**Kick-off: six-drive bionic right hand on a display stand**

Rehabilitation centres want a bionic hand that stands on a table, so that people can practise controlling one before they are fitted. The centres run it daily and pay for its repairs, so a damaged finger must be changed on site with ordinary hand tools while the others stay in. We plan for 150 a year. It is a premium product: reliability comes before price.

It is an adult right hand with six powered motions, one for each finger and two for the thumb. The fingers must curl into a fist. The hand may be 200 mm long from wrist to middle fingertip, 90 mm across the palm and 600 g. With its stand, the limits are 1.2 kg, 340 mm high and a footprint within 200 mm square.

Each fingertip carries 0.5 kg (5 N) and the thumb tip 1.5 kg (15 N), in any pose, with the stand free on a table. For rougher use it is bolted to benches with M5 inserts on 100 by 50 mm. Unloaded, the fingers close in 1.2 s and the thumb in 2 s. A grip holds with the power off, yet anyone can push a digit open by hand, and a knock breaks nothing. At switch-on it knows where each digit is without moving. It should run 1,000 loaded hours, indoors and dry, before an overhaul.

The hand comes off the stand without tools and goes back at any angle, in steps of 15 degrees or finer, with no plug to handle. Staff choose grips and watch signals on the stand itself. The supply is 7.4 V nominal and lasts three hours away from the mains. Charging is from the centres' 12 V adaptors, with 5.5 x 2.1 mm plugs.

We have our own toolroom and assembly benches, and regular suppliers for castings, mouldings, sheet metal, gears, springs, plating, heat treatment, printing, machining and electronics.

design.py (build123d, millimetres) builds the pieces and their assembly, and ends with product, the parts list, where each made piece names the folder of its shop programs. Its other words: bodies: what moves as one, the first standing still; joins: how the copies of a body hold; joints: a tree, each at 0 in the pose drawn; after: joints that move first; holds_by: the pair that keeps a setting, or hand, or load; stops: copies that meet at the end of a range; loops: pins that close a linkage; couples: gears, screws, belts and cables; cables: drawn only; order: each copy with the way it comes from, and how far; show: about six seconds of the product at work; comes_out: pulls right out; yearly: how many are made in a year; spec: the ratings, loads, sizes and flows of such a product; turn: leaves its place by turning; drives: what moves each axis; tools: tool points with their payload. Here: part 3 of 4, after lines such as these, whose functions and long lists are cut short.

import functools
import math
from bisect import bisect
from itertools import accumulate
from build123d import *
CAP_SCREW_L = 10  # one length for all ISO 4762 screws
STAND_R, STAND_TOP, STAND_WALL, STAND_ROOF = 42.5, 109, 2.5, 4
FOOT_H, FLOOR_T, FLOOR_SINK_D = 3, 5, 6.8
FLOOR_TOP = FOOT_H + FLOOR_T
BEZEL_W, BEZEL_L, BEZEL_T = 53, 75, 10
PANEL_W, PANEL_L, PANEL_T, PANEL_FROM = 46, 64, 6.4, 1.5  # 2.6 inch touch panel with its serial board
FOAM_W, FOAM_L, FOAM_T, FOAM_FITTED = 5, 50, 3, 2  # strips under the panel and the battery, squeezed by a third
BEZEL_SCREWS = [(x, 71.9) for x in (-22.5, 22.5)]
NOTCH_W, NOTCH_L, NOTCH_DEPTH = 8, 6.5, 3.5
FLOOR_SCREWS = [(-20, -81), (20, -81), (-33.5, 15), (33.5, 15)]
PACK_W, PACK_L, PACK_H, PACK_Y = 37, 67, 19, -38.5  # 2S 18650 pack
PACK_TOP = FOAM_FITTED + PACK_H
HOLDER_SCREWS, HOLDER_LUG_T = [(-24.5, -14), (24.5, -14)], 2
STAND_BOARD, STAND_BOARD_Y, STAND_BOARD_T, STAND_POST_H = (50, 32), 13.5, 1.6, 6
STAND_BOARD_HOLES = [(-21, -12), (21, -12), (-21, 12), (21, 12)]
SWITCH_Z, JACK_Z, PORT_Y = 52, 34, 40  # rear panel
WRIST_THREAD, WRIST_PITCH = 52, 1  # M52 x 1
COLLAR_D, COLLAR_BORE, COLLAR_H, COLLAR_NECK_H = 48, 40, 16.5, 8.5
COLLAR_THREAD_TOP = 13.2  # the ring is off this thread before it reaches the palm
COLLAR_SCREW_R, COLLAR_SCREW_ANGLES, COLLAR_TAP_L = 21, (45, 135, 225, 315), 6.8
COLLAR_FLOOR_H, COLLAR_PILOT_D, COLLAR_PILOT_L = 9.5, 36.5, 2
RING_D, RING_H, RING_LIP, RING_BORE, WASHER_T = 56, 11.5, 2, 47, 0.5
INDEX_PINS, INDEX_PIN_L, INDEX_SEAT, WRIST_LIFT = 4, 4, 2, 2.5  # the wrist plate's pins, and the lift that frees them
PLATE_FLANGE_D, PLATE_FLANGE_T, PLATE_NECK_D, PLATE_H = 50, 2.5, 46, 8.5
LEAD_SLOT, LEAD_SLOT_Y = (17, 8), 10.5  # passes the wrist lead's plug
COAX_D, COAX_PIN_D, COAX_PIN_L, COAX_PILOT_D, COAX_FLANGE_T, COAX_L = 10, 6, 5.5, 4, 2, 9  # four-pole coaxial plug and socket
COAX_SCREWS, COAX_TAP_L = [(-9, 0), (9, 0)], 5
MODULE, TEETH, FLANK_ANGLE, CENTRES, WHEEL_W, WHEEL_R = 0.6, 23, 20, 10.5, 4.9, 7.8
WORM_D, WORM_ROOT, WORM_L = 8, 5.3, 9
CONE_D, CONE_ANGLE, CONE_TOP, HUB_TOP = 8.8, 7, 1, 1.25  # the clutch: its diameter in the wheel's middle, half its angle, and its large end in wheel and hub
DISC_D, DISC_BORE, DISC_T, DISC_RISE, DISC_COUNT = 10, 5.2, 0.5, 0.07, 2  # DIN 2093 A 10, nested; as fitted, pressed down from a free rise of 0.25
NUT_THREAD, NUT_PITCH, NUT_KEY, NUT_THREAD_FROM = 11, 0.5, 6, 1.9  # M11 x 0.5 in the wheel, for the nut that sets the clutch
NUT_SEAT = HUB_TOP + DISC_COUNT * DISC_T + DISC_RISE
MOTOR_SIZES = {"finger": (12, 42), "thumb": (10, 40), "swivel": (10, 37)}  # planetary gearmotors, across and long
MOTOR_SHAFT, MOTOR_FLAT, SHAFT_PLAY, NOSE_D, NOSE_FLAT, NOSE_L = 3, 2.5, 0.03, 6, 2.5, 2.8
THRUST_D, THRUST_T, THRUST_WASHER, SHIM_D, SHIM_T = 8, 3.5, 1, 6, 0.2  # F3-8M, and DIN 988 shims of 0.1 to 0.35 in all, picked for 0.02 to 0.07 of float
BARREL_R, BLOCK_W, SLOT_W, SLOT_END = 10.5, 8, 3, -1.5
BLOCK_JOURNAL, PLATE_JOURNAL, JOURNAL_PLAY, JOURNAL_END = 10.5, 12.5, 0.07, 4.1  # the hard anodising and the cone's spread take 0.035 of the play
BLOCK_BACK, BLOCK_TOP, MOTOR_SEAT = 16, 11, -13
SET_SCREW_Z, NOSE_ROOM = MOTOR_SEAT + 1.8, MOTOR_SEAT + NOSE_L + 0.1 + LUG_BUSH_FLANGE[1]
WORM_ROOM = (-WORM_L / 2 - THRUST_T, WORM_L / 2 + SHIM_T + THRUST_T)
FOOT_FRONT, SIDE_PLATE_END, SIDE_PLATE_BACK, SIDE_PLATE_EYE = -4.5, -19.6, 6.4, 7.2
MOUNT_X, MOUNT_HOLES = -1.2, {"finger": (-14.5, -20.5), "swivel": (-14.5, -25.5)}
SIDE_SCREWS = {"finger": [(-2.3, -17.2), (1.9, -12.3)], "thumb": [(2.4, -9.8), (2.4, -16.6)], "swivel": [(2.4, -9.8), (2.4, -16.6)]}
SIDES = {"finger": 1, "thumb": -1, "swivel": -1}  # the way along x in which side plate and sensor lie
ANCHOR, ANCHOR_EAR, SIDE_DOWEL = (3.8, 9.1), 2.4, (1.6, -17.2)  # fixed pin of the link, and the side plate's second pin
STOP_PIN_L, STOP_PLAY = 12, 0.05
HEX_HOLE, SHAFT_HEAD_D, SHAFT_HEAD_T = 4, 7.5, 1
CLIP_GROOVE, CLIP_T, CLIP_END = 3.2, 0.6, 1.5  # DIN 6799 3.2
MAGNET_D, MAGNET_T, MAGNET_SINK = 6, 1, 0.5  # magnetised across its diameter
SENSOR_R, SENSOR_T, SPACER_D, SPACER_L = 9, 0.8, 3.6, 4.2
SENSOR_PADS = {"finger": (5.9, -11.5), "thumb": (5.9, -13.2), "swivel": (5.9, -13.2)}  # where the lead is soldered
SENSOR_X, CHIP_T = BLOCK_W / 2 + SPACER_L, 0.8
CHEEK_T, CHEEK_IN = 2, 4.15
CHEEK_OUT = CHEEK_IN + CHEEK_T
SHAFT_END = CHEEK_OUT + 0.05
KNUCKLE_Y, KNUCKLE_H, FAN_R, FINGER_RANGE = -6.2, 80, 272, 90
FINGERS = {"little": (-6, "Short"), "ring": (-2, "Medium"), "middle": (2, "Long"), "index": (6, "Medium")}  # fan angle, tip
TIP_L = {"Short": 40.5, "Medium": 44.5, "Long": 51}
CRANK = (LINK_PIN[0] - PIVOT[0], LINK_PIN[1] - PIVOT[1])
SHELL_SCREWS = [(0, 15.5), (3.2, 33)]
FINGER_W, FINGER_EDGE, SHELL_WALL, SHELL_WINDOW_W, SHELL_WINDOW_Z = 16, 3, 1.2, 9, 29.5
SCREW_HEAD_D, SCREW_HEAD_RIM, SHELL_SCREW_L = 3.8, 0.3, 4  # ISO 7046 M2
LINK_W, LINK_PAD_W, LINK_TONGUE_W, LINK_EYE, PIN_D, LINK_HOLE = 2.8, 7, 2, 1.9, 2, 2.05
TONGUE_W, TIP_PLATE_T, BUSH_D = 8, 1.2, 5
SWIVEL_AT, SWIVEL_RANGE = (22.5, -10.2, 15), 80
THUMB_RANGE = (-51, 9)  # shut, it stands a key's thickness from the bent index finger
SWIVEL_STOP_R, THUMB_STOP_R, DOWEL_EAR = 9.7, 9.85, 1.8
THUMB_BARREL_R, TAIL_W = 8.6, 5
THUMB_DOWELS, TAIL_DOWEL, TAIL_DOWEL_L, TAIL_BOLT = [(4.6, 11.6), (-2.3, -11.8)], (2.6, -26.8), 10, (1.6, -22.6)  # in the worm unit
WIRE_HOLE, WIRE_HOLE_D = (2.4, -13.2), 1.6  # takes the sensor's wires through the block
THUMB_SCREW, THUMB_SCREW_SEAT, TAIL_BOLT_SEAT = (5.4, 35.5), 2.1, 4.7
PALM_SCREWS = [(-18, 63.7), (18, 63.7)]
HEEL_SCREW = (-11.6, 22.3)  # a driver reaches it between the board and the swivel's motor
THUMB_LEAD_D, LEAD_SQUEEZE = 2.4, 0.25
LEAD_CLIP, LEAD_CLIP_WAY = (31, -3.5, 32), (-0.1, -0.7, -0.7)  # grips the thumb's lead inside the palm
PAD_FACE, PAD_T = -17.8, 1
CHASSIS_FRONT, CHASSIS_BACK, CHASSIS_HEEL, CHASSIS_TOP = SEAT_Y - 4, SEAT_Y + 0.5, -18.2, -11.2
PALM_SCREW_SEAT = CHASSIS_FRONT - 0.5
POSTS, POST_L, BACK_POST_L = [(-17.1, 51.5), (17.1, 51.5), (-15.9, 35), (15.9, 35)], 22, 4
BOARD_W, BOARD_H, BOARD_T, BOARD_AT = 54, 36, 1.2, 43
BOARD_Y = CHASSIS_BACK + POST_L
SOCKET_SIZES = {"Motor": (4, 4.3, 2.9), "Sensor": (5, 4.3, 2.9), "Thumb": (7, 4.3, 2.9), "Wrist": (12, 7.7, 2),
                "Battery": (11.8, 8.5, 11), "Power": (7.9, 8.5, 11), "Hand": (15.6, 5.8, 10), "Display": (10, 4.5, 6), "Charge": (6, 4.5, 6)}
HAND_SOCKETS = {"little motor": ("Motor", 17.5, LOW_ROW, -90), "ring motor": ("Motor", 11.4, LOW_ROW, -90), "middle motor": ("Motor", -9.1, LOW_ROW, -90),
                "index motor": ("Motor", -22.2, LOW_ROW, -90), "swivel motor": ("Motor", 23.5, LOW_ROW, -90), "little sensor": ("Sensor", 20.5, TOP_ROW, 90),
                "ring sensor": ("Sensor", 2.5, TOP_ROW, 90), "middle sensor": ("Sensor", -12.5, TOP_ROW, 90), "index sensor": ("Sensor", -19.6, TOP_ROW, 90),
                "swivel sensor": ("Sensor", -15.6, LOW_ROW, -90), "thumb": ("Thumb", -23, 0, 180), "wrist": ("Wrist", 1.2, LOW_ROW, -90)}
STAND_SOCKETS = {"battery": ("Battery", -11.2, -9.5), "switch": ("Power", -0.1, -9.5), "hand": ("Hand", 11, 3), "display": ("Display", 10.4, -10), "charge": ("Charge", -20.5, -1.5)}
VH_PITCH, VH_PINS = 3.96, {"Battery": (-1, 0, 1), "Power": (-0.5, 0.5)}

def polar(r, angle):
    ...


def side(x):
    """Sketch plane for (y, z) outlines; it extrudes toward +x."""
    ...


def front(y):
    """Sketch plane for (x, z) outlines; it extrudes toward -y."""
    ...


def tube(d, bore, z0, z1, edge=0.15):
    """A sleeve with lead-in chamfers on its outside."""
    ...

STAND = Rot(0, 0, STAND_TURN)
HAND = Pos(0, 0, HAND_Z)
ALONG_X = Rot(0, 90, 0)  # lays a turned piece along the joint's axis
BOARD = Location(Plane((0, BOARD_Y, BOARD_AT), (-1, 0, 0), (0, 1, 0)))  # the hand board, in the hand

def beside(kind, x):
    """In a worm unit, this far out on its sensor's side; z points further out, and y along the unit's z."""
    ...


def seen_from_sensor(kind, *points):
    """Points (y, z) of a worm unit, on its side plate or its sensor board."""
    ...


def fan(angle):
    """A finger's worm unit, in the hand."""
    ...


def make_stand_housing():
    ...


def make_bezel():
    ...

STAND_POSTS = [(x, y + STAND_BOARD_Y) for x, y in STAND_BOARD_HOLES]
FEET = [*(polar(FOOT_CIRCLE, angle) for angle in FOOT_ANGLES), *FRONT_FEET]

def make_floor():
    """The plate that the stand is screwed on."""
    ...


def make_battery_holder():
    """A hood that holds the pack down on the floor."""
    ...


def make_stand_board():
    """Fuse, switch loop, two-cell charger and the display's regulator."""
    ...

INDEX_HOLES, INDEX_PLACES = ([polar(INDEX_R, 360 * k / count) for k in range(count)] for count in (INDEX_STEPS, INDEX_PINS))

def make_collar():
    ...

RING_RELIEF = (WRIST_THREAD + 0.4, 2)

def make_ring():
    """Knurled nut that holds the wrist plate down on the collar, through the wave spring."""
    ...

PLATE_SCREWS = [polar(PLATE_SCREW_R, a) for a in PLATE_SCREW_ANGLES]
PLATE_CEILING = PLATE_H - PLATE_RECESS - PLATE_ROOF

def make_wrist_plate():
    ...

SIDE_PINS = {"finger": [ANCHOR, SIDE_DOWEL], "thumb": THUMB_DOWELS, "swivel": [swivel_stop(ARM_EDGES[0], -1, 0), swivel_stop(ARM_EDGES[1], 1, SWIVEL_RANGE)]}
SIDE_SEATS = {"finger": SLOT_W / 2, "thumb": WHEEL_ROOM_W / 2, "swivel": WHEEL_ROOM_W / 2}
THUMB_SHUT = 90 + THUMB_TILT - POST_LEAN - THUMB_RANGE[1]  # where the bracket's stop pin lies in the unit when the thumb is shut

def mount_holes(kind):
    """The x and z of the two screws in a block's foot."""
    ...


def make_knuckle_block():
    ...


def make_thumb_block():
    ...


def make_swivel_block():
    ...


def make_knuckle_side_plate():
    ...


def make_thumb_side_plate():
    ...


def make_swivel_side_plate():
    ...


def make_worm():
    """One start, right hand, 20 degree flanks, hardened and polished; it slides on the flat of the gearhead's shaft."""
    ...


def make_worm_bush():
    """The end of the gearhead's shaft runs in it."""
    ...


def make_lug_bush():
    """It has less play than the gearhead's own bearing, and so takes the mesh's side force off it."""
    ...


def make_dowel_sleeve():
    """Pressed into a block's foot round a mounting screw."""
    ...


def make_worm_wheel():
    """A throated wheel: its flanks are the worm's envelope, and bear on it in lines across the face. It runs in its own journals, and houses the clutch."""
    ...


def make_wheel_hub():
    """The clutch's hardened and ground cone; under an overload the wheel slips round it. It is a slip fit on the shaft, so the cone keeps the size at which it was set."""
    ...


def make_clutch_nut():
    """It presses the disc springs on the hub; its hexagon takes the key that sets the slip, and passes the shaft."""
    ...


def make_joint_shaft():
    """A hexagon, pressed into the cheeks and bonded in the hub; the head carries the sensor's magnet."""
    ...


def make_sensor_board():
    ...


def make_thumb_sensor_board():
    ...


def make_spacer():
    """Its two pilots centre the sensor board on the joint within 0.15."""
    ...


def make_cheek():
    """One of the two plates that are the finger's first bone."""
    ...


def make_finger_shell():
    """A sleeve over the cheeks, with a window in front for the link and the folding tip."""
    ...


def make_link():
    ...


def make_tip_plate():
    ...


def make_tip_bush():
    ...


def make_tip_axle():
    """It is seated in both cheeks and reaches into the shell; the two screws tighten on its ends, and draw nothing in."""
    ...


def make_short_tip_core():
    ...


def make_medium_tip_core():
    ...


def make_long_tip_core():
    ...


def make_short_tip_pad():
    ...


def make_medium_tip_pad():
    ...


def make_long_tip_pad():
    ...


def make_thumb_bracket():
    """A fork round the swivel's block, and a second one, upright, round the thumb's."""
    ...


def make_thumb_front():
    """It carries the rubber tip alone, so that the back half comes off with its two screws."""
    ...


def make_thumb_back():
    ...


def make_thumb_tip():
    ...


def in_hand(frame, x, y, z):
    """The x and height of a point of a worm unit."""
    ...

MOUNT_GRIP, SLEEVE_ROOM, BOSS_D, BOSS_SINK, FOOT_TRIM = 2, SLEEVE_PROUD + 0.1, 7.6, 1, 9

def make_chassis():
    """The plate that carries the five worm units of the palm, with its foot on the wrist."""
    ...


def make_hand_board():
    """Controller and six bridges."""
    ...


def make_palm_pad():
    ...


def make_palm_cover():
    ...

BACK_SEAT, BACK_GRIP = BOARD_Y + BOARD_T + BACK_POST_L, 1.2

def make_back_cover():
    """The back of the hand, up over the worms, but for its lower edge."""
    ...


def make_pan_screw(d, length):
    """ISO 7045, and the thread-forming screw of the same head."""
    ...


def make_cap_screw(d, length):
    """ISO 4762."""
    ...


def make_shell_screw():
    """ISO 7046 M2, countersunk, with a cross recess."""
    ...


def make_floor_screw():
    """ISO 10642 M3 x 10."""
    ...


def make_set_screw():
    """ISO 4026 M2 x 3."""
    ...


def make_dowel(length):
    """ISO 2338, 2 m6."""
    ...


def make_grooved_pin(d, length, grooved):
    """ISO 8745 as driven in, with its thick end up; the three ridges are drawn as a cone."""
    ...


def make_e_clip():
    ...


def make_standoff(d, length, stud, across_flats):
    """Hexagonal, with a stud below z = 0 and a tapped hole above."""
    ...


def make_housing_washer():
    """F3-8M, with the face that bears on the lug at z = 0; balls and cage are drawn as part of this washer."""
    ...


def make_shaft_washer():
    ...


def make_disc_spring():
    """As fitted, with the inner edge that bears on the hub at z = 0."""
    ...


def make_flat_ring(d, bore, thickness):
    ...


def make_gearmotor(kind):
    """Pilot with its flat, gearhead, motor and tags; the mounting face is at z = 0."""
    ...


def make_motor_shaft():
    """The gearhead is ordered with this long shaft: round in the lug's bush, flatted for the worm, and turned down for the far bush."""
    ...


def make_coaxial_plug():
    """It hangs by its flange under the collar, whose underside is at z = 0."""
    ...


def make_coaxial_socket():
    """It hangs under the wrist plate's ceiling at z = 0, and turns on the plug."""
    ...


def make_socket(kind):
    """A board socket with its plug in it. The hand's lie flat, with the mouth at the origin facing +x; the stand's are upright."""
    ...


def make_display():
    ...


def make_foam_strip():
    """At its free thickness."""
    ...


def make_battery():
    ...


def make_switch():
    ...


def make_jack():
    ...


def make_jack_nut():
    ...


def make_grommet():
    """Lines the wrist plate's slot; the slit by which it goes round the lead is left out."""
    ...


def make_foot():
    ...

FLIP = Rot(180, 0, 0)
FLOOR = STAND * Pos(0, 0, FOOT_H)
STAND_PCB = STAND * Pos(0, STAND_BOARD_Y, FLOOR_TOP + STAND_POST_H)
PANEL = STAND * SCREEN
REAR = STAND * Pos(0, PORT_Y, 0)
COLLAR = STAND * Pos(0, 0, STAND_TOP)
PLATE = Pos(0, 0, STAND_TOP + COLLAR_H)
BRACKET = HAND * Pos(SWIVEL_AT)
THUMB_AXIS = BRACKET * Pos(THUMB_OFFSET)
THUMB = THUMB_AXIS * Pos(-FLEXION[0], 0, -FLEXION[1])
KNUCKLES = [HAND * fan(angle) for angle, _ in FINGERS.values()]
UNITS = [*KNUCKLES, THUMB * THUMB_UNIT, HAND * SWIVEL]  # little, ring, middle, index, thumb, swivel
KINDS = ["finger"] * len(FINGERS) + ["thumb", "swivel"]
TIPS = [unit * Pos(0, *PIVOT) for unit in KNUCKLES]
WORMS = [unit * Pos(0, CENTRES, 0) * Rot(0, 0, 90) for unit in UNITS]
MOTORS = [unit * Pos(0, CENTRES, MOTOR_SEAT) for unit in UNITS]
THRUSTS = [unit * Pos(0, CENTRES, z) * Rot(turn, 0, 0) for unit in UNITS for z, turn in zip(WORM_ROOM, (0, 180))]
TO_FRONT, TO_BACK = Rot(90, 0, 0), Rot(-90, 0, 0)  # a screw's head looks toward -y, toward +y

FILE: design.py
HAND_PLUGS = {name: HAND * BOARD * Pos(x, y, BOARD_T) * Rot(0, 0, way) for name, (_, x, y, way) in HAND_SOCKETS.items()}
STAND_PLUGS = {name: STAND_PCB * Pos(x, y, STAND_BOARD_T) for name, (_, x, y) in STAND_SOCKETS.items()}


def sockets(kind):
    socket = make_socket(kind)
    return [place * socket for table, places in ((HAND_SOCKETS, HAND_PLUGS), (STAND_SOCKETS, STAND_PLUGS)) for name, place in places.items() if table[name][0] == kind]


def outboard(x, points=None):
    """A place in each worm unit, this far out on its sensor's side: on the joint's axis, or at each of its points."""
    return [unit * beside(kind, x) * Pos(p) for unit, kind in zip(UNITS, KINDS) for p in (seen_from_sensor(kind, *points[kind]) if points else [(0, 0)])]


def mounts(y):
    """The places of the ten mounting screws, at this y of their worm units; z points at the chassis."""
    return [unit * Pos(x, y, z) * TO_FRONT for unit, kind in zip(UNITS, KINDS) if kind in MOUNT_HOLES for x, z in mount_holes(kind)]


def across(unit, point, length=STOP_PIN_L):
    """The place of a pin that lies evenly through a worm unit."""
    return unit * Pos(-length / 2, *point) * ALONG_X


def copies(piece, places):
    return [place * piece for place in places]


if __name__ == "__main__":
    long_pin, motor_shaft, shell_screw = make_dowel(STOP_PIN_L), make_motor_shaft(), make_shell_screw()
    assembly = Compound(children=[
        STAND * make_stand_housing(),  # Stand housing-1
        PANEL * make_bezel(),  # Bezel-1
        PANEL * Pos(0, 0, FOAM_FITTED) * make_display(),  # Display-1
        *copies(make_foam_strip(), [*(PANEL * Pos(way * (PANEL_W - FOAM_W) / 2, PANEL_FROM + PANEL_L / 2) for way in (-1, 1)),
                                    *(STAND * Pos(way * (PACK_W - PACK_H) / 2, PACK_Y, FLOOR_TOP) for way in (-1, 1))]),  # Foam strip
        *copies(make_cap_screw(2, CAP_SCREW_L), [PANEL * Pos(*p, BEZEL_T - NOTCH_DEPTH) for p in BEZEL_SCREWS]),  # Bezel screw
        *copies(tube(3, 2, -3, 0), [*(PANEL * Pos(p) for p in BEZEL_SCREWS), HAND * Pos(HEEL_SCREW[0], CHASSIS_FRONT, HEEL_SCREW[1]) * TO_BACK,
                                    UNITS[4] * Pos(TAIL_W / 2, *TAIL_BOLT) * Rot(0, -90, 0)]),  # Small insert
        *copies(tube(4, 3, -4, 0), [STAND * Pos(*p, FLOOR_TOP) * FLIP for p in FLOOR_SCREWS]),  # Floor insert
        FLOOR * make_floor(),  # Floor-1
        *copies(make_floor_screw(), [FLOOR * Pos(p) * FLIP for p in FLOOR_SCREWS]),  # Floor screw
        *copies(make_foot(), [FLOOR * Pos(p) for p in FEET]),  # Foot
        STAND * Pos(0, PACK_Y, FLOOR_TOP + FOAM_FITTED) * make_battery(),  # Battery-1
        STAND * Pos(0, 0, FLOOR_TOP) * make_battery_holder(),  # Battery holder-1
        *copies(make_standoff(3, STAND_POST_H, FLOOR_T, 5), [STAND * Pos(*p, FLOOR_TOP) for p in STAND_POSTS]),  # Stand post
        STAND_PCB * make_stand_board(),  # Stand board-1
        *copies(make_pan_screw(3, 6), [*(STAND * Pos(*p, FLOOR_TOP + HOLDER_LUG_T) for p in HOLDER_SCREWS), *(STAND_PCB * Pos(*p, STAND_BOARD_T) for p in STAND_BOARD_HOLES)]),  # Stand screw
        *sockets("Battery"),  # Battery socket
        *sockets("Power"),  # Power socket
        *sockets("Hand"),  # Hand socket
        *sockets("Display"),  # Display socket
        *sockets("Charge"),  # Charge socket
        REAR * Pos(0, 0, SWITCH_Z) * TO_BACK * make_switch(),  # Switch-1
        REAR * Pos(0, 0, JACK_Z) * TO_BACK * make_jack(),  # Jack-1
        REAR * Pos(0, -0.8 * STAND_WALL, JACK_Z) * TO_FRONT * make_jack_nut(),  # Jack nut-1
        COLLAR * make_collar(),  # Collar-1
        COLLAR * Pos(0, 0, -COLLAR_PILOT_L) * make_coaxial_plug(),  # Coaxial plug-1
        PLATE * Pos(0, 0, PLATE_CEILING) * make_coaxial_socket(),  # Coaxial socket-1
        *copies(make_pan_screw(2, 6), [frame * Pos(*p, z - COAX_FLANGE_T) * FLIP for frame, z in ((COLLAR, -COLLAR_PILOT_L), (PLATE, PLATE_CEILING)) for p in COAX_SCREWS]),  # Coaxial screw
        *copies(make_cap_screw(3, CAP_SCREW_L), [COLLAR * Pos(*polar(COLLAR_SCREW_R, a), -STAND_ROOF) * FLIP for a in COLLAR_SCREW_ANGLES]),  # Collar screw
        PLATE * Pos(0, 0, PLATE_FLANGE_T + WASHER_T + RING_LIP - RING_H) * make_ring(),  # Knurled ring-1
        PLATE * Pos(0, 0, PLATE_FLANGE_T) * make_flat_ring(PLATE_FLANGE_D, PLATE_NECK_D + 0.2, WASHER_T),  # Wrist washer-1
        PLATE * make_wrist_plate(),  # Wrist plate-1
        *copies(make_dowel(INDEX_PIN_L), [PLATE * Pos(*p, INDEX_SEAT - INDEX_PIN_L) for p in INDEX_PLACES]),  # Index pin
        PLATE * Pos(0, LEAD_SLOT_Y, PLATE_CEILING) * make_grommet(),  # Grommet-1
        *copies(make_cap_screw(3, CAP_SCREW_L), [PLATE * Pos(*p, PLATE_CEILING) * FLIP for p in PLATE_SCREWS]),  # Wrist screw
        HAND * make_chassis(),  # Chassis-1
        *copies(make_knuckle_block(), KNUCKLES),  # Knuckle block
        UNITS[4] * make_thumb_block(),  # Thumb block-1
        UNITS[5] * make_swivel_block(),  # Swivel block-1
        *copies(make_knuckle_side_plate(), outboard(SIDE_SEATS["finger"])[:4]),  # Knuckle side plate
        outboard(SIDE_SEATS["thumb"])[4] * make_thumb_side_plate(),  # Thumb side plate-1
        outboard(SIDE_SEATS["swivel"])[5] * make_swivel_side_plate(),  # Swivel side plate-1
        *copies(long_pin, [across(unit, ANCHOR) for unit in KNUCKLES]),  # Anchor pin

        *copies(make_dowel(BLOCK_W), [*(across(unit, SIDE_DOWEL, BLOCK_W) for unit in KNUCKLES), across(UNITS[4], THUMB_DOWELS[0], BLOCK_W)]),  # Dowel
        across(UNITS[4], THUMB_DOWELS[1]) * long_pin,  # Thumb pin-1
        across(UNITS[4], TAIL_DOWEL, TAIL_DOWEL_L) * make_dowel(TAIL_DOWEL_L),  # Thumb dowel-1
        *copies(long_pin, [across(UNITS[5], p) for p in SIDE_PINS["swivel"]]),  # Stop pin
        across(UNITS[4], polar(THUMB_STOP_R, THUMB_SHUT + THUMB_RANGE[1])) * make_grooved_pin(PIN_D, STOP_PIN_L, STOP_PIN_L / 2),  # Thumb stop pin-1
        across(UNITS[4], WIRE_HOLE, BLOCK_W) * make_flat_ring(WIRE_HOLE_D, WIRE_HOLE_D - 0.4, BLOCK_W),  # Wire sleeve-1
        *copies(make_housing_washer(), THRUSTS),  # Thrust housing washer
        *copies(make_shaft_washer(), THRUSTS),  # Thrust shaft washer
        *copies(make_flat_ring(SHIM_D, MOTOR_SHAFT + 0.04, SHIM_T), [worm * Pos(0, 0, WORM_L / 2) for worm in WORMS]),  # Shim
        *copies(make_worm_bush(), [worm * Pos(0, 0, WORM_ROOM[1]) for worm in WORMS]),  # Worm bush
        *copies(make_lug_bush(), [worm * Pos(0, 0, NOSE_ROOM) for worm in WORMS]),  # Lug bush
        *copies(make_worm(), WORMS),  # Worm
        *copies(make_worm_wheel(), [place * Rot(0, 0, 90 - 90 * SIDES[kind]) for place, kind in zip(outboard(0), KINDS)]),  # Worm wheel
        *copies(make_disc_spring(), [place * Pos(0, 0, k * DISC_T) for place in outboard(HUB_TOP) for k in range(DISC_COUNT)]),  # Clutch spring
        *copies(make_clutch_nut(), [place * Rot(0, 0, 90) for place in outboard(0)]),  # Clutch nut
        *copies(make_wheel_hub(), [place * Rot(0, 0, 90) for place in outboard(0)]),  # Wheel hub
        *copies(make_set_screw(), [unit * Pos(0, CENTRES + NOSE_FLAT + 3, SET_SCREW_Z) * TO_BACK for unit in UNITS]),  # Set screw
        *copies(make_gearmotor("finger"), MOTORS[:4]),  # Finger gearmotor
        *copies(motor_shaft, [motor * Rot(0, 0, 90) for motor in MOTORS[:4]]),  # Finger motor shaft
        MOTORS[4] * make_gearmotor("thumb"),  # Thumb gearmotor-1
        MOTORS[4] * Rot(0, 0, 90) * motor_shaft,  # Thumb motor shaft-1
        MOTORS[5] * make_gearmotor("swivel"),  # Swivel gearmotor-1
        MOTORS[5] * Rot(0, 0, 90) * motor_shaft,  # Swivel motor shaft-1
        *copies(make_joint_shaft(), [place * Rot(0, 0, 90) for place in outboard(0)]),  # Joint shaft
        *copies(make_e_clip(), outboard(-SHAFT_END - CLIP_T - 0.02)),  # Shaft clip
        *copies(tube(MAGNET_D, 0, 0, MAGNET_T), outboard(SHAFT_END + SHAFT_HEAD_T - MAGNET_SINK)),  # Magnet
        *copies(make_spacer(), outboard(BLOCK_W / 2, SIDE_SCREWS)),  # Spacer
        *copies(make_sensor_board(), outboard(SENSOR_X)[:4]),  # Sensor board
        *copies(make_thumb_sensor_board(), outboard(SENSOR_X)[4:]),  # Thumb sensor board
        *copies(make_pan_screw(1.6, 12), outboard(SENSOR_X + SENSOR_T, SIDE_SCREWS)),  # Sensor screw
        *copies(make_dowel_sleeve(), mounts(FOOT_FRONT)),  # Dowel sleeve
        *copies(make_cap_screw(2, CAP_SCREW_L), mounts(FOOT_FRONT - MOUNT_GRIP)),  # Mounting screw
        *copies(make_cheek(), [unit * Location(side(x)) for unit in KNUCKLES for x in (-CHEEK_OUT, CHEEK_IN)]),  # Cheek
        *copies(make_finger_shell(), KNUCKLES),  # Finger shell
        *copies(shell_screw, [unit * Pos(way * FINGER_W / 2, *p) * Rot(0, way * 90, 0) for unit in KNUCKLES for way in (-1, 1) for p in SHELL_SCREWS]),  # Shell screw
        *copies(shell_screw, [tip * Pos(way * FINGER_W / 2, 0, 0) * Rot(0, way * 90, 0) for tip in TIPS for way in (-1, 1)]),  # Axle screw
        *copies(make_link(), [unit * Location(side(0)) for unit in KNUCKLES]),  # Link
        *copies(make_tip_axle(), [tip * ALONG_X for tip in TIPS]),  # Tip axle
        *copies(make_tip_bush(), [tip * ALONG_X for tip in TIPS]),  # Tip bush
        *copies(make_tip_plate(), [tip * Location(side(x)) for tip in TIPS for x in (-TONGUE_W / 2, TONGUE_W / 2 - TIP_PLATE_T)]),  # Tip plate
        *copies(make_grooved_pin(PIN_D, TONGUE_W, TONGUE_W / 2), [tip * Pos(-TONGUE_W / 2, *CRANK) * ALONG_X for tip in TIPS]),  # Link pin
        TIPS[0] * make_short_tip_core(),  # Short tip core-1
        *copies(make_medium_tip_core(), TIPS[1::2]),  # Medium tip core
        TIPS[2] * make_long_tip_core(),  # Long tip core-1
        TIPS[0] * make_short_tip_pad(),  # Short tip pad-1
        *copies(make_medium_tip_pad(), TIPS[1::2]),  # Medium tip pad
        TIPS[2] * make_long_tip_pad(),  # Long tip pad-1
        BRACKET * make_thumb_bracket(),  # Thumb bracket-1
        THUMB * make_thumb_front(),  # Thumb front-1
        THUMB * make_thumb_back(),  # Thumb back-1
        THUMB * make_thumb_tip(),  # Thumb tip-1
        THUMB * Pos(THUMB_SCREW[0], THUMB_SCREW_SEAT, THUMB_SCREW[1]) * TO_BACK * make_pan_screw(2.2, 6.5),  # Thumb screw-1
        UNITS[4] * Pos(-TAIL_BOLT_SEAT, *TAIL_BOLT) * Rot(0, -90, 0) * make_pan_screw(2, 10),  # Thumb bolt-1
        HAND * make_palm_cover(),  # Palm cover-1
        HAND * Location(front(PAD_FACE + PAD_T)) * make_palm_pad(),  # Palm pad-1
        *copies(make_pan_screw(2, 4), [HAND * Pos(x, PALM_SCREW_SEAT, z) * TO_FRONT for x, z in PALM_SCREWS]),  # Palm screw
        HAND * Pos(HEEL_SCREW[0], CHASSIS_BACK, HEEL_SCREW[1]) * TO_BACK * make_pan_screw(2, 8),  # Heel screw-1
        *copies(make_standoff(2, POST_L, 4, 3), [HAND * Pos(x, CHASSIS_BACK, z) * TO_BACK for x, z in POSTS]),  # Board post
        HAND * BOARD * make_hand_board(),  # Hand board-1
        *sockets("Motor"),  # Motor socket
        *sockets("Sensor"),  # Sensor socket
        *sockets("Thumb"),  # Thumb socket
        *sockets("Wrist"),  # Wrist socket
        *copies(make_standoff(2, BACK_POST_L, 4, 3.5), [HAND * Pos(x, BOARD_Y + BOARD_T, z) * TO_BACK for x, z in POSTS]),  # Cover post
        HAND * make_back_cover(),  # Back cover-1
        *copies(make_pan_screw(2, 4), [HAND * Pos(x, BACK_SEAT + BACK_GRIP, z) * TO_BACK for x, z in POSTS]),  # Back screw
    ])


# ---------------------------------------------------------------- product


def at(frame, *p):
    return [round(v, 3) for v in (frame * Pos(*p)).position]


def way(frame, *v):
    return [round(a - b, 5) for a, b in zip((frame * Pos(*v)).position, frame.position)]


def named(piece, *numbers):
    return [f"{piece}-{n}" for n in numbers]


def run(piece, count, each=None):
    """All copies of a piece; with each, those of the count-th set."""
    return named(piece, *(range(1, count + 1) if each is None else range(count * each + 1, (count + 1) * each + 1)))


X, Y, Z = (1, 0, 0), (0, 1, 0), (0, 0, 1)
MINUS_X, MINUS_Y, MINUS_Z = (-1, 0, 0), (0, -1, 0), (0, 0, -1)
WORLD = Location()
DRIVES = [*FINGERS, "thumb", "swivel"]
BLOCKS = [*run("Knuckle block", 4), "Thumb block-1", "Swivel block-1"]
SIDE_PLATES = [*run("Knuckle side plate", 4), "Thumb side plate-1", "Swivel side plate-1"]
SENSORS = run("Sensor board", 4) + run("Thumb sensor board", 2)
CASES = [*run("Finger gearmotor", 4), "Thumb gearmotor-1", "Swivel gearmotor-1"]
OUTPUTS = [*run("Finger motor shaft", 4), "Thumb motor shaft-1", "Swivel motor shaft-1"]
PINS = [*([f"Anchor pin-{n}", f"Dowel-{n}"] for n in range(1, 5)), ["Dowel-5", "Thumb pin-1"], run("Stop pin", 2)]  # of each side plate
DRIVEN = [*(run("Cheek", k, 2) for k in range(4)), ["Thumb bracket-1"], ["Thumb bracket-1"]]
CORES = ["Short tip core-1", "Medium tip core-1", "Long tip core-1", "Medium tip core-2"]
PADS = [core.replace("core", "pad") for core in CORES]
HAND_PLUG_COPIES = [*run("Motor socket", 5), *run("Sensor socket", 5), "Thumb socket-1", "Wrist socket-1"]
STAND_PLUG_COPIES = ["Battery socket-1", "Power socket-1", "Hand socket-1", "Display socket-1", "Charge socket-1"]
AXES = [*(f"{finger} knuckle" for finger in FINGERS), "thumb flexion", "thumb swivel"]


def mounted(piece, k):
    """The two copies at a unit's foot; the thumb's unit has none."""
    return run(piece, min(k, 4), 2) if KINDS[k] in MOUNT_HOLES else []


def unit_frame(k):
    """What stands still in a worm unit."""
    return [BLOCKS[k], SIDE_PLATES[k], CASES[k], *PINS[k], SENSORS[k], f"Set screw-{k + 1}", f"Worm bush-{k + 1}", f"Lug bush-{k + 1}", *mounted("Dowel sleeve", k),
            *(copy for piece in ("Thrust housing washer", "Spacer", "Sensor screw") for copy in run(piece, k, 2))]


def unit_output(k):
    return [*(f"{piece}-{k + 1}" for piece in ("Worm wheel", "Clutch nut", "Wheel hub", "Joint shaft", "Shaft clip", "Magnet")), *run("Clutch spring", k, DISC_COUNT)]


def put(names, frame=WORLD, source=None, travel=15):
    step = {"put": [names] if isinstance(names, str) else names}
    return step | ({"from": way(frame, *source), "travel": travel} if source else {})


def unit_steps(k):
    """The clutch is greased, slipped ten turns to bed it, and set to 2.4 N m with a torque gauge before its nut's threadlocker cures.
    Worm, shim and thrust bearings are stacked on a loose pin, which the gearhead's shaft pushes out; they go into the block in mesh with the throated wheel.
    Mesh, bearings and journals are packed with MoS2 grease."""
    unit, n, out = UNITS[k], k + 1, (SIDES[KINDS[k]], 0, 0)
    lower, upper = ([f"Thrust housing washer-{i}", f"Thrust shaft washer-{i}"] for i in (2 * n - 1, 2 * n))
    stack = [put(lower), put(f"Worm-{n}", unit, Z), put(f"Shim-{n}", unit, Z), put(upper, unit, Z)]
    mesh = [put(f"Worm wheel-{n}"), *(put(name, unit, out) for name in (f"Wheel hub-{n}", *run("Clutch spring", k, DISC_COUNT), f"Clutch nut-{n}")),
            {"group": f"{DRIVES[k]} worm", "steps": stack}, put(f"@{DRIVES[k]} worm", unit, Y)]
    sleeves = mounted("Dowel sleeve", k)
    return [put(BLOCKS[k]), put(f"Worm bush-{n}", unit, MINUS_Z, 25), put(f"Lug bush-{n}", unit, MINUS_Z, 22), *([put(sleeves, unit, MINUS_Y)] if sleeves else []), put(PINS[k][1], unit, out),
            {"group": f"{DRIVES[k]} mesh", "steps": mesh}, put(f"@{DRIVES[k]} mesh", unit, out), put([CASES[k], OUTPUTS[k]], unit, MINUS_Z, 42), put(f"Set screw-{n}", unit, Y),
            put(SIDE_PLATES[k], unit, out), *([put(f"Link-{n}", unit, Z)] if k < 4 else []), put(PINS[k][0], unit, out)]


def shaft_steps(k):
    """The hub's bore is degreased, and wetted with activator and a slow, high-strength anaerobic retaining compound.
    While the shaft is pressed in, a slotted feeler fills the gap on each side of the block and takes the force, so that none goes through the clutch."""
    unit, n, way = UNITS[k], k + 1, SIDES[KINDS[k]]
    return [put(f"Joint shaft-{n}", unit, (way, 0, 0), 18), put(f"Shaft clip-{n}", unit, (0, -way, 0)),
            *(put(names, unit, (way, 0, 0)) for names in (f"Magnet-{n}", run("Spacer", k, 2), SENSORS[k], run("Sensor screw", k, 2)))]


def finger_steps(k):
    unit, n = KNUCKLES[k], k + 1
    tip = [put(CORES[k]), put(PADS[k], unit, MINUS_Y, 20), put(f"Tip plate-{2 * n - 1}", unit, MINUS_X), put(f"Tip plate-{2 * n}", unit, X), put(f"Tip bush-{n}", unit, X)]
    return [*unit_steps(k), put(f"Cheek-{2 * n - 1}", unit, MINUS_X), put(f"Cheek-{2 * n}", unit, X), *shaft_steps(k),
            put(f"Finger shell-{n}", unit, (0, -0.1, 1), 45), put(run("Shell screw", 2 * k, 2), unit, MINUS_X), put(run("Shell screw", 2 * k + 1, 2), unit, X),
            {"group": f"{DRIVES[k]} tip", "steps": tip}, put(f"@{DRIVES[k]} tip", unit, Z, 20), put(f"Tip axle-{n}", unit, X, 18),
            put(f"Axle screw-{2 * n - 1}", unit, MINUS_X), put(f"Axle screw-{2 * n}", unit, X), put(f"Link pin-{n}", unit, X)]


def lead(d, finish, *stations):
    """A cable through (body, frame, point) or (body, frame, point, direction); without a direction it runs smoothly on."""
    points = [Vector(at(frame, *p)) for _, frame, p, *_ in stations]
    along = lambda i: ((points[i] - points[i - 1]).normalized() + (points[i + 1] - points[i]).normalized()).normalized()
    return {"d": d, "finish": finish, "through": [[body, at(frame, *p), way(frame, *given[0]) if given else [round(v, 4) for v in along(i)]] for i, (body, frame, p, *given) in enumerate(stations)]}


def hand_plug(name, direction=MINUS_X, pin=0):
    return "palm", HAND_PLUGS[name], (1.5, pin, SOCKET_SIZES[HAND_SOCKETS[name][0]][2] / 2), direction


def stand_plug(name, pin=0):
    return "stand", STAND_PLUGS[name], (pin, 0, SOCKET_SIZES[STAND_SOCKETS[name][0]][2] + 3), MINUS_Z


def in_stand(*points):
    return [("stand", STAND, p) for p in points]


def sensor_pad(k, direction=Y):
    return "thumb" if k == 4 else "palm", UNITS[k], (SIDES[KINDS[k]] * (SENSOR_X - 0.6), *SENSOR_PADS[KINDS[k]]), direction


def finger_leads(k):
    finger, unit = DRIVES[k], KNUCKLES[k]
    tag, plug = (0, CENTRES - 1.1, MOTOR_SEAT - MOTOR_SIZES["finger"][1] - 1.2), -HAND_SOCKETS[f"{finger} motor"][1]
    motor_x = in_hand(fan(FINGERS[finger][0]), *tag)[0]
    motor = lead(1.1, "red rubber", ("palm", unit, tag, MINUS_Z), ("palm", HAND, ((motor_x + plug) / 2, 9, 19.4), Y), hand_plug(f"{finger} motor"))
    round_block = [("palm", HAND, (34.3, 5, 66)), ("palm", HAND, (31.4, 10.4, 66)), ("palm", HAND, (24.5, 13.2, 67))] if finger == "index" else [("palm", unit, (7.4, 14.5, -11.7))]
    return [motor, lead(1.1, "grey rubber", sensor_pad(k), *round_block, hand_plug(f"{finger} sensor"))]


def post_threads(d, pitch, length, stud):
    return [{"male": True, "d": d, "pitch": pitch, "from": [0, 0, 0], "to": [0, 0, -stud]}, {"male": False, "d": d, "pitch": pitch, "from": [0, 0, length], "to": [0, 0, length - min(length - 1, 5.5)]}]


def made(folder, material, finish, **more):
    return {"folder": folder, "material": material, "finish": finish, **more}


def bought(name, finish, grams, **more):
    return {"bought": name, "finish": finish, "grams": grams, **more}


SATIN, PRINTED, SOFT, ANODISED = "#262832 paint", "#33353a plastic", "#35373c rubber", "#24262e anodised aluminium"
AL6061, AL7075 = "aluminium 6061-T6", "aluminium 7075-T6"
GEARMOTORS = {"Finger": "12 mm DC gear motor 6 V 3.5 W, 28:1", "Thumb": "10 mm DC gear motor 6 V 1.5 W, 120:1", "Swivel": "10 mm DC gear motor 6 V 1.5 W, 36:1"}
RING_TURNS = 360 * 3.3  # it is off its thread
THRUST_BEARING = "thrust ball bearing F3-8M 3x8x3.5"  # 590 N static: the thrust is 170 N in a finger's grip, 210 N in the thumb's, and 350 N when the clutch slips
# At the joint: motor x gearhead x 0.8 (three stages 0.73) x 23 x 0.4; speeds without load
#   fingers: 3.3 mNm rated, 5.7 at the bridge's 1 A, 10000 rpm at 6 V; thumb and swivel: 1.3 mNm rated, 1.8 at the bridge's 0.39 A, 15300 rpm at 7.4 V (the swivel runs at 6 V)
# 0.5 kg on the longest finger takes 0.65 N m, 1.5 kg on the thumb 0.93 N m. At their peaks a fingertip gives 9 N and the thumb 23 N; the worms hold a grip without current.
# The swivel only places the thumb, and its worm holds it there.
# Flanks, mean contact stress by ISO 14521: 340 MPa rated and 450 at peak in a finger, 420 and 500 in the thumb, where tin bronze bears 680 for 1500 loaded hours.
# Side force on a lug's bush: 63 N at a finger's peak (11 MPa), 77 N at the thumb's; the gearheads carry torque only.
# Clutch: two disc springs pressed by 0.18 give 620 N, the 7 degree cone 5100 N at 41 MPa, and with a friction of 0.1 it slips at 2.4 N m; the nut sets this for any friction from 0.08 up.
# That is 19 N on a fingertip and 38 N on the thumb: a knock turns the joint, and without power any digit can be pushed open by hand.
# The sensors read the shafts, so a slip loses no position. Against the thumb, the controller holds the four fingers to 2.8 N m together.
# 38 N on the thumb twists the swivel's foot with 3 N m: 275 N on each dowel sleeve. 3 N m about the wrist is 33 N on each index pin, 10 MPa in the collar.
RATINGS = [(0.68, 1.18, 93)] * 4 + [(1.04, 1.45, 33), (0.34, 0.47, 90)]

product = {
    "name": "Bionic right hand on a display stand",
    "yearly": 150,
    "pieces": {
        "Stand housing": made("stand_housing", "PA12", PRINTED),
        "Bezel": made("bezel", "PA12", PRINTED),
        "Floor": made("floor", AL6061, ANODISED),
        "Battery holder": made("battery_holder", "PA12", PRINTED),
        "Stand board": made("stand_board", "FR4", "green plastic"),
        "Collar": made("collar", "acetal (POM)", "#cfd3ae plastic", threads=[{"male": True, "d": WRIST_THREAD, "pitch": WRIST_PITCH, "from": [0, 0, COLLAR_THREAD_TOP], "to": [0, 0, COLLAR_NECK_H]}]),
        "Knurled ring": made("ring", AL6061, "aluminium", threads=[{"male": False, "d": WRIST_THREAD, "pitch": WRIST_PITCH, "from": [0, 0, 0], "to": [0, 0, RING_H - RING_LIP - RING_RELIEF[1]]}]),
        "Wrist plate": made("wrist_plate", AL6061, "aluminium"),
        "Chassis": made("chassis", AL7075, ANODISED),
        "Knuckle block": made("drive_block", AL7075, ANODISED),
        "Thumb block": made("thumb_block", AL7075, "aluminium"),
        "Swivel block": made("swivel_block", AL7075, "aluminium"),
        "Knuckle side plate": made("side_plate", AL7075, ANODISED),
        "Thumb side plate": made("thumb_side_plate", AL7075, "aluminium"),
        "Swivel side plate": made("swivel_side_plate", AL7075, "aluminium"),
        "Worm": made("worm", "stainless steel 420", "stainless steel"),
        "Worm bush": made("worm_bush", "phosphor bronze", "bronze"),
        "Lug bush": made("lug_bush", "phosphor bronze", "bronze"),
        "Worm wheel": made("worm_wheel", "phosphor bronze", "bronze", threads=[{"male": False, "d": NUT_THREAD, "pitch": NUT_PITCH, "from": [0, 0, JOURNAL_END], "to": [0, 0, NUT_THREAD_FROM]}]),
        "Wheel hub": made("wheel_hub", "stainless steel 420", "stainless steel"),
        "Clutch nut": made("clutch_nut", "stainless steel 303", "stainless steel", threads=[{"male": True, "d": NUT_THREAD, "pitch": NUT_PITCH, "from": [0, 0, NUT_SEAT], "to": [0, 0, BLOCK_W / 2]}]),
        "Dowel sleeve": made("dowel_sleeve", "stainless steel 303", "stainless steel"),
        "Joint shaft": made("joint_shaft", "stainless steel 303", "stainless steel"),
        "Spacer": made("spacer", AL6061, "aluminium"),
        "Sensor board": made("sensor_board", "FR4", "green plastic"),
        "Thumb sensor board": made("thumb_sensor_board", "FR4", "green plastic"),
        "Cheek": made("cheek", AL7075, ANODISED),
        "Finger shell": made("finger_shell", "PA12", SATIN),
        "Link": made("link", AL7075, "aluminium"),
        "Tip axle": made("tip_axle", "stainless steel 303", "stainless steel"),
        "Tip bush": made("tip_bush", "phosphor bronze", "bronze"),
        "Tip plate": made("tip_plate", AL7075, "aluminium"),
        **{f"{size} tip core": made(f"{size.lower()}_tip_core", "PA12", SATIN) for size in TIP_L},
        **{f"{size} tip pad": made(f"{size.lower()}_tip_pad", "rubber NBR", SOFT) for size in TIP_L},
        "Thumb bracket": made("thumb_bracket", AL7075, "aluminium"),
        "Thumb front": made("thumb_front", "PA12", SATIN),
        "Thumb back": made("thumb_back", "PA12", SATIN),
        "Thumb tip": made("thumb_tip", "rubber NBR", "#4a4e54 rubber"),
        "Palm cover": made("palm_cover", "PA12", SATIN),
        "Palm pad": made("palm_pad", "rubber NBR", SOFT),
        "Back cover": made("back_cover", "PA12", SATIN),
        "Hand board": made("hand_board", "FR4", "green plastic"),
        **{f"{kind} gearmotor": bought(name, "steel", grams) for (kind, name), grams in zip(GEARMOTORS.items(), (25, 18, 17))},
        **{f"{kind} motor shaft": bought(name, "steel", 1) for kind, name in GEARMOTORS.items()},
        "Thrust housing washer": bought(THRUST_BEARING, "steel", 0.5),
        "Thrust shaft washer": bought(THRUST_BEARING, "steel", 0.3),
        "Shim": bought(f"shim ring DIN 988 3 x 6 x {SHIM_T}", "steel", 0.03),
        "Clutch spring": bought("disc spring DIN 2093 A 10 x 5.2 x 0.5, free height 0.75", "steel", 0.22, material="spring steel"),
        # The ring presses it flat; when the collar creeps or cools, it keeps 150 N on the ring's thread
        "Wrist washer": bought("wave spring washer 46.2 x 50 x 0.5, 6 waves, free height 1.1, 150 N flat", "stainless steel", 1.1, material="stainless spring steel 301"),
        "Coaxial plug": bought("4-pole coaxial wrist plug 8 A, free to turn", "black plastic", 3),
        "Coaxial socket": bought("4-pole coaxial wrist socket 8 A, free to turn", "black plastic", 2),
        "Display": bought("2.6 inch serial touch display 5 V 0.6 W", "#7f93c4 plastic", 30, material="glass"),
        "Battery": bought("2S 18650 lithium battery pack 7.4 V 2600 mAh with protection and balancing circuit and thermistor", "blue plastic", 98),
        "Switch": {"bought": "SWITCH rocker"},
        "Jack": {"bought": "JACK 5.5x2.1"},
        "Jack nut": {"bought": "ISO4035 M8x1"},
        "Grommet": bought("split oval grommet 17 x 8 for a 4 mm panel", "black rubber", 0.5, material="rubber"),
        "Foam strip": bought("self-adhesive foam tape 5 x 50 x 3", "black rubber", 0.1, material="foam"),
        "Foot": {"bought": "FOOT 10x3"},
        "Magnet": bought("diametrically magnetised neodymium disc magnet N35 6 x 1, nickel-plated", "chrome", 0.21),
        "Shaft clip": {"bought": "DIN6799 3.2"},
        "Small insert": {"bought": "INSERT M2x3"},
        "Floor insert": {"bought": "INSERT M3x4"},
        **{name: {"bought": f"ISO2338 2x{length}"} for name, length in (("Anchor pin", STOP_PIN_L), ("Stop pin", STOP_PIN_L), ("Thumb pin", STOP_PIN_L), ("Dowel", BLOCK_W), ("Thumb dowel", TAIL_DOWEL_L), ("Index pin", INDEX_PIN_L))},
        **{name: bought(f"half-length taper grooved pin ISO 8745 2 x {length}", "stainless steel", grams, material="stainless steel 303")
           for name, length, grams in (("Link pin", TONGUE_W, 0.2), ("Thumb stop pin", STOP_PIN_L, 0.3))},
        "Wire sleeve": bought("silicone insulating sleeve 1.6 x 1.2 x 8", "black rubber", 0.01, material="silicone"),
        "Bezel screw": {"bought": f"ISO4762 M2x{CAP_SCREW_L}", "finish": "stainless steel"},
        "Mounting screw": {"bought": f"ISO4762 M2x{CAP_SCREW_L}"},  # class 12.9
        "Collar screw": {"bought": f"ISO4762 M3x{CAP_SCREW_L}"},
        "Wrist screw": {"bought": f"ISO4762 M3x{CAP_SCREW_L}"},
        "Floor screw": {"bought": "ISO10642 M3x10"},
        "Set screw": {"bought": "ISO4026 M2x3"},
        "Thumb bolt": {"bought": "ISO7045 M2x10"},
        "Thumb screw": {"bought": "TAPPING 2.2x6.5"},
        **{f"{name} screw": {"bought": f"ISO7045 {size}"} for name, size in (("Stand", "M3x6"), ("Sensor", "M1.6x12"), ("Coaxial", "M2x6"), ("Palm", "M2x4"), ("Heel", "M2x8"), ("Back", "M2x4"))},
        **{f"{name} screw": bought(f"countersunk cross-recess screw DIN 965 M2 x {SHELL_SCREW_L}", "stainless steel", 0.12, threads=[{"male": True, "d": 2, "pitch": 0.4, "from": [0, 0, -1.2], "to": [0, 0, -SHELL_SCREW_L]}])
           for name in ("Shell", "Axle")},
        "Stand post": bought("hexagon standoff M3 x 6, male-female", "brass", 1, threads=post_threads(3, 0.5, STAND_POST_H, FLOOR_T)),
        "Board post": bought("hexagon standoff M2 x 22, 3 across flats, male-female", "brass", 1.4, threads=post_threads(2, 0.4, POST_L, 4)),
        "Cover post": bought("hexagon standoff M2 x 4, male-female", "brass", 0.4, threads=post_threads(2, 0.4, BACK_POST_L, 4)),
        **{f"{kind} socket": bought(f"{name} socket with its keyed plug", "#e8e2d0 plastic", grams) for kind, name, grams in (
            ("Motor", "JST SH 2-pin 1 A", 0.1), ("Sensor", "JST SH 3-pin 1 A", 0.1), ("Thumb", "JST SH 5-pin 1 A", 0.2), ("Wrist", "Pico-Lock 2.0 4-pin 6.5 A surface-mount", 0.4),
            ("Battery", "JST VH 3-pin 10 A", 1.4), ("Power", "JST VH 2-pin 10 A", 1), ("Hand", "Micro-Fit 4-pin 8 A upright", 1.5), ("Display", "JST PH 4-pin 2 A", 0.4), ("Charge", "JST PH 2-pin 2 A", 0.2))},
    },
    "bodies": {
        "stand": ["Stand housing-1"],
        "ring": ["Knurled ring-1"],
        "palm": ["Wrist plate-1", *run("Index pin", INDEX_PINS), "Wrist washer-1", "Coaxial socket-1", *run("Coaxial screw", 1, 2), "Grommet-1", *run("Wrist screw", 4), "Chassis-1", *(copy for k in (0, 1, 2, 3, 5) for copy in unit_frame(k)), *run("Mounting screw", 10), "Palm cover-1", "Palm pad-1",
                 *run("Palm screw", 2), "Heel screw-1", "Small insert-3", *run("Board post", 4), "Hand board-1", *HAND_PLUG_COPIES, *run("Cover post", 4), "Back cover-1", *run("Back screw", 4)],
        **{f"{finger} proximal": [*run("Cheek", k, 2), *unit_output(k), f"Finger shell-{k + 1}", *run("Shell screw", k, 4), *run("Axle screw", k, 2), f"Tip axle-{k + 1}"] for k, finger in enumerate(FINGERS)},
        **{f"{finger} tip": [CORES[k], PADS[k], *run("Tip plate", k, 2), f"Tip bush-{k + 1}", f"Link pin-{k + 1}"] for k, finger in enumerate(FINGERS)},
        **{f"{finger} link": [f"Link-{k + 1}"] for k, finger in enumerate(FINGERS)},
        "bracket": ["Thumb bracket-1", "Thumb stop pin-1", *unit_output(4), *unit_output(5)],
        "thumb": [*unit_frame(4), "Thumb front-1", "Thumb back-1", "Thumb tip-1", "Thumb dowel-1", "Wire sleeve-1", "Thumb screw-1", "Thumb bolt-1", "Small insert-4"],
        **{f"{drive} worm": [f"Worm-{k + 1}", OUTPUTS[k], f"Shim-{k + 1}", *run("Thrust shaft washer", k, 2)] for k, drive in enumerate(DRIVES)},
    },
    "joins": [
        *([insert, "Stand housing-1", "press"] for insert in run("Small insert", 2) + run("Floor insert", 4)), ["Small insert-3", "Palm cover-1", "press"], ["Small insert-4", "Thumb front-1", "press"],
        *([foot, "Floor-1", "glue"] for foot in run("Foot", len(FEET))), *([strip, "Stand housing-1" if k < 2 else "Floor-1", "glue"] for k, strip in enumerate(run("Foam strip", 4))),
        ["Switch-1", "Stand housing-1", "snap"], ["Grommet-1", "Wrist plate-1", "snap"],
        *([plug, "Stand board-1", "solder"] for plug in STAND_PLUG_COPIES), *([plug, "Hand board-1", "solder"] for plug in HAND_PLUG_COPIES),
        *([copy, BLOCKS[k], "press"] for k in range(6) for copy in (*PINS[k], f"Worm bush-{k + 1}", f"Lug bush-{k + 1}", *mounted("Dowel sleeve", k))), ["Thumb stop pin-1", "Thumb bracket-1", "press"],
        *([copy, "Thumb block-1", "press"] for copy in ("Thumb dowel-1", "Wire sleeve-1")),
        *([pin, "Wrist plate-1", "press"] for pin in run("Index pin", INDEX_PINS)), *([f"Tip axle-{n}", f"Cheek-{2 * n}", "press"] for n in range(1, 5)),
        *([f"Joint shaft-{k + 1}", copy, "press"] for k in range(6) for copy in DRIVEN[k]), *([f"Joint shaft-{n}", f"Wheel hub-{n}", "glue"] for n in range(1, 7)),
        *([f"Shaft clip-{n}", f"Joint shaft-{n}", "snap"] for n in range(1, 7)), *([f"Magnet-{n}", f"Joint shaft-{n}", "glue"] for n in range(1, 7)),
        *([plate, CORES[k], "glue"] for k in range(4) for plate in run("Tip plate", k, 2)),
        *([f"Tip bush-{k + 1}", plate, "press"] for k in range(4) for plate in run("Tip plate", k, 2)), *([f"Link pin-{n}", f"Tip plate-{2 * n}", "press"] for n in range(1, 5)),
        *([pad, core, "glue"] for pad, core in zip(PADS, CORES)), ["Thumb tip-1", "Thumb front-1", "glue"], ["Palm pad-1", "Palm cover-1", "glue"],
    ],
    "joints": [
        {"name": "wrist lock", "type": "screw", "on": "stand", "moves": "ring", "at": at(PLATE, 0, 0, 0), "axis": Z, "pitch": WRIST_PITCH, "range": [0, RING_TURNS], "comes_out": True},
        # With the ring slackened, the hand is lifted off its index pins and turned
        {"name": "wrist", "type": "turn-slide", "on": "stand", "moves": "palm", "at": at(PLATE, 0, 0, 0), "axis": Z, "range": {"slide": [0, WRIST_LIFT], "turn": [-180, 180]},
         "after": {"wrist lock": 360 * WRIST_LIFT / WRIST_PITCH, "wrist.slide": WRIST_LIFT}, "holds_by": ["Index pin-1", "Collar-1"]},
        *({"name": AXES[k], "type": "hinge", "on": "palm", "moves": f"{finger} proximal", "at": at(KNUCKLES[k], 0, 0, 0), "axis": way(KNUCKLES[k], *X), "range": [0, FINGER_RANGE]} for k, finger in enumerate(FINGERS)),
        *({"name": f"{finger} middle joint", "type": "hinge", "on": f"{finger} proximal", "moves": f"{finger} tip", "at": at(TIPS[k], 0, 0, 0), "axis": way(TIPS[k], *X)} for k, finger in enumerate(FINGERS)),
        *({"name": f"{finger} link", "type": "hinge", "on": "palm", "moves": f"{finger} link", "at": at(KNUCKLES[k], 0, *ANCHOR), "axis": way(KNUCKLES[k], *X)} for k, finger in enumerate(FINGERS)),
        {"name": "thumb swivel", "type": "hinge", "on": "palm", "moves": "bracket", "at": at(BRACKET, 0, 0, 0), "axis": MINUS_Z, "range": [0, SWIVEL_RANGE]},
        {"name": "thumb flexion", "type": "hinge", "on": "bracket", "moves": "thumb", "at": at(THUMB_AXIS, 0, 0, 0), "axis": MINUS_Y, "range": list(THUMB_RANGE)},
        *({"name": f"{drive} worm", "type": "hinge", "on": "thumb" if drive == "thumb" else "palm", "moves": f"{drive} worm", "at": at(WORMS[k], 0, 0, 0), "axis": way(WORMS[k], *Z)} for k, drive in enumerate(DRIVES)),
    ],
    "stops": [{"joint": "wrist lock", "at": 0, "between": ["Knurled ring-1", "Wrist washer-1"]},
              *({"joint": AXES[k], "at": end, "between": [DRIVEN[k][0], PINS[k][0]]} for k in range(4) for end in (0, FINGER_RANGE)),
              *({"joint": "thumb flexion", "at": end, "between": ["Thumb block-1", "Thumb stop pin-1"]} for end in THUMB_RANGE),
              *({"joint": "thumb swivel", "at": end, "between": ["Thumb bracket-1", pin]} for end, pin in zip((0, SWIVEL_RANGE), PINS[5]))],
    "loops": [{"between": [f"{finger} link", f"{finger} tip"], "at": at(TIPS[k], 0, *CRANK), "axis": way(TIPS[k], *X)} for k, finger in enumerate(FINGERS)],
    "couples": [{"follows": f"{drive} worm", "drive": AXES[k], "ratio": TEETH if drive == "thumb" else -TEETH, "between": [f"Worm-{k + 1}", f"Worm wheel-{k + 1}"]} for k, drive in enumerate(DRIVES)],

    "drives": [{"joint": AXES[k], "by": [CASES[k], OUTPUTS[k]], "rated": rated, "peak": peak, "speed": speed} for k, (rated, peak, speed) in enumerate(RATINGS)],
    "tools": [*({"on": PADS[k], "at": at(TIPS[k], 0, -14, TIP_L[size] - 8), "payload_kg": 0.5} for k, (_, size) in enumerate(FINGERS.values())),
              {"on": "Thumb tip-1", "at": at(THUMB, -7, 0, 65), "payload_kg": 1.5}],
    # Rails
    #   7.4 V, 5 A peak: battery -> stand board (7 A fuse) -> rocker switch, which cuts all drives -> coaxial wrist plug and socket (leads 2 x 0.5 mm2) -> hand board
    #   5 V, 0.15 A: regulator on the stand board -> display lead; its serial pair runs on through the wrist's two other poles to the controller
    #   3.3 V, 0.1 A: regulator on the hand board -> controller, angle sensors
    #   12 V, 1 A from a mains adaptor (it takes 9 to 22 V): jack -> fuse -> two-cell charger on the stand board, 8.4 V and 1 A, which stops on its timer or on the pack's thermistor
    # Loads
    #   little and ring motors: bridge U2; middle and index: U3; each by its two-core motor lead, chopped at 1 A
    #   swivel motor: bridge U4, chopped at 0.39 A, by its two-core motor lead
    #   thumb motor: bridge U4, chopped at 0.39 A, by two cores of the braided lead, whose other three go to the thumb's sensor
    #   six angle sensors: each by three cores to an analogue input; no brakes, since the worms lock
    # The stand's leads lie in loops, so that they are plugged in with the floor lying beside the housing
    "cables": [
        *(lead(d, f"{colour} rubber", ("stand", STAND, (2 * pin - 8, -19, FLOOR_TOP + PACK_TOP), Z), *in_stand((3 * pin - 10, -10, 41)), stand_plug("battery", pin * VH_PITCH))
          for pin, colour, d in ((1, "red", 1.8), (0, "white", 1.1), (-1, "black", 1.8))),
        *(lead(1.8, "red rubber", ("stand", REAR, (3.5 * pole, -17.1, SWITCH_Z), MINUS_Y), *in_stand((3 * pole - 3, 13, 62), (2 * pole - 9, 14, 84), (2 * pole - 13, 0, 95), (2 * pole - 12, -12, 80), (2 * pole - 4, -4, 55)),
               stand_plug("switch", pole * VH_PITCH / 2)) for pole in (-1, 1)),
        lead(2, "black rubber", ("stand", REAR, (0, -13, JACK_Z), MINUS_Y), *in_stand((-11, 19, 39), (-20, 19, 58), (-23, 12, 80), (-25, -2, 84), (-26, -7, 66), (-22, 8, 42)), stand_plug("charge")),
        lead(2.5, "grey rubber", ("stand", PANEL, (0, 33.5, FOAM_FITTED - 5), MINUS_Z), *in_stand((2, -30, 60), (6, -20, 72), (14, -14, 88), (23, -13, 78), (23, -13, 58), (12, 1, 40)), stand_plug("display")),
        lead(4, "black rubber", ("stand", COLLAR, (0, 0, -COLLAR_PILOT_L - 6), MINUS_Z), *in_stand((2, -1, 84), (13, -2, 66), (28, 4, 66), (27, 16, 80), (13, 23, 78), (9, 19, 55)), stand_plug("hand")),
        *(lead(1.6, f"{colour} rubber", ("palm", PLATE, (x, math.sqrt((COAX_D / 2) ** 2 - x ** 2), PLATE_CEILING - COAX_L + 2), Y), ("palm", PLATE, (1.2 * x, LEAD_SLOT_Y, PLATE_CEILING), Z),
               ("palm", PLATE, (1.2 * x, LEAD_SLOT_Y, PLATE_H), Z), hand_plug("wrist", pin=-1.3 * x)) for x, colour in ((-2, "grey"), (0, "black"), (2, "red"))),
        *(cable for k in range(4) for cable in finger_leads(k)),
        lead(1.1, "red rubber", ("palm", MOTORS[5], (0, -0.6, -MOTOR_SIZES["swivel"][1] - 0.6), Y), ("palm", HAND, (-27.3, 7, 15.8)), ("palm", HAND, (-24.4, 12.6, 19.2)), hand_plug("swivel motor")),
        lead(1.1, "grey rubber", sensor_pad(5), ("palm", HAND, (12.3, 3, 22.2)), ("palm", HAND, (14.8, 10, 19.8), Y), hand_plug("swivel sensor")),
        lead(THUMB_LEAD_D, "#d9d6ce plastic", hand_plug("thumb", X), ("palm", HAND, (32.4, 6, 41.5)), ("palm", HAND, LEAD_CLIP, LEAD_CLIP_WAY), ("palm", HAND, (28.8, -13.5, 22.8), (-0.3, -1, -0.08)),
             ("palm", HAND, (26.3, -21, 21.1)), ("bracket", HAND, (26.6, -27.5, 14.5)), ("bracket", HAND, (34, -31, 9.3)), ("bracket", HAND, (44, -31.2, 8)), ("bracket", HAND, (57, -30.5, 10)),
             ("bracket", HAND, (65.5, -29.5, 14.8)), ("thumb", THUMB, (13.6, -6.3, -6.6)), ("thumb", THUMB, (10.3, -5.4, 1)), ("thumb", THUMB, (7.4, -5.1, 6.5)), ("thumb", THUMB, (3.4, -5.1, 10.7), (-0.7, 0, 0.7))),
        lead(1.1, "grey rubber", ("thumb", THUMB, (3.7, -5.5, 11.1), (-0.4, 0, 0.9)), ("thumb", UNITS[4], (2.5, *WIRE_HOLE), MINUS_X), ("thumb", UNITS[4], (-3.6, *WIRE_HOLE), MINUS_X), sensor_pad(4)),
        lead(1.1, "red rubber", ("thumb", THUMB, (3, -5.1, 10.3), (-0.4, 0, 0.9)), ("thumb", THUMB, (0.4, -5.2, 21)), ("thumb", THUMB, (1, -5.1, 31)), ("thumb", THUMB, (4.1, -4.3, 48)),
             ("thumb", THUMB, (4.3, -3.9, 56.3)), ("thumb", THUMB, (3.4, -1.6, 58.9)), ("thumb", MOTORS[4], (0, -1.1, -MOTOR_SIZES["thumb"][1] - 1.2), Z)),
    ],
    "order": [
        put("Stand housing-1"), put(run("Small insert", 2), PANEL, Z), put(run("Floor insert", 4), STAND, MINUS_Z),
        {"group": "collar", "steps": [put("Collar-1"), put("Coaxial plug-1", STAND, MINUS_Z, 22), put(run("Coaxial screw", 2), STAND, MINUS_Z)]},
        put("@collar", STAND, Z), put(run("Collar screw", 4), STAND, MINUS_Z, 110), put(run("Foam strip", 2), PANEL, Z),
        {"group": "screen", "steps": [put("Bezel-1"), put("Display-1", PANEL, MINUS_Z)]},
        {"put": ["@screen"], "path": [way(PANEL, 0, 3, 0), way(PANEL, 0, 0, 20)]}, put(run("Bezel screw", 2), PANEL, Z),
        put("Switch-1", STAND, Y, 22), put("Jack-1", STAND, Y, 18), {"put": ["Jack nut-1"], "path": [way(STAND, 0, -14, 0), way(STAND, 0, 0, -45)]},
        {"group": "stand board", "steps": [put("Stand board-1"), put(STAND_PLUG_COPIES, STAND, Z)]},
        {"group": "floor", "steps": [put("Floor-1"), put(run("Foam strip", 1, 2), STAND, Z), put("Battery-1", STAND, Z), put("Battery holder-1", STAND, Z, 25), put(run("Stand screw", 2), STAND, Z),
                                     put(run("Stand post", 4), STAND, Z), put("@stand board", STAND, Z), put(named("Stand screw", 3, 4, 5, 6), STAND, Z), put(run("Foot", len(FEET)), STAND, MINUS_Z)]},
        put("@floor", STAND, MINUS_Z, 35), put(run("Floor screw", 4), STAND, MINUS_Z),
        *({"group": finger, "steps": finger_steps(k)} for k, finger in enumerate(FINGERS)),
        {"group": "thumb unit", "steps": [*unit_steps(4), put(["Thumb dowel-1", "Wire sleeve-1"], UNITS[4], X)]},
        {"group": "thumb front", "steps": [put("Thumb front-1"), put("Small insert-4", HAND, Y), put("Thumb tip-1", HAND, Z, 30)]},
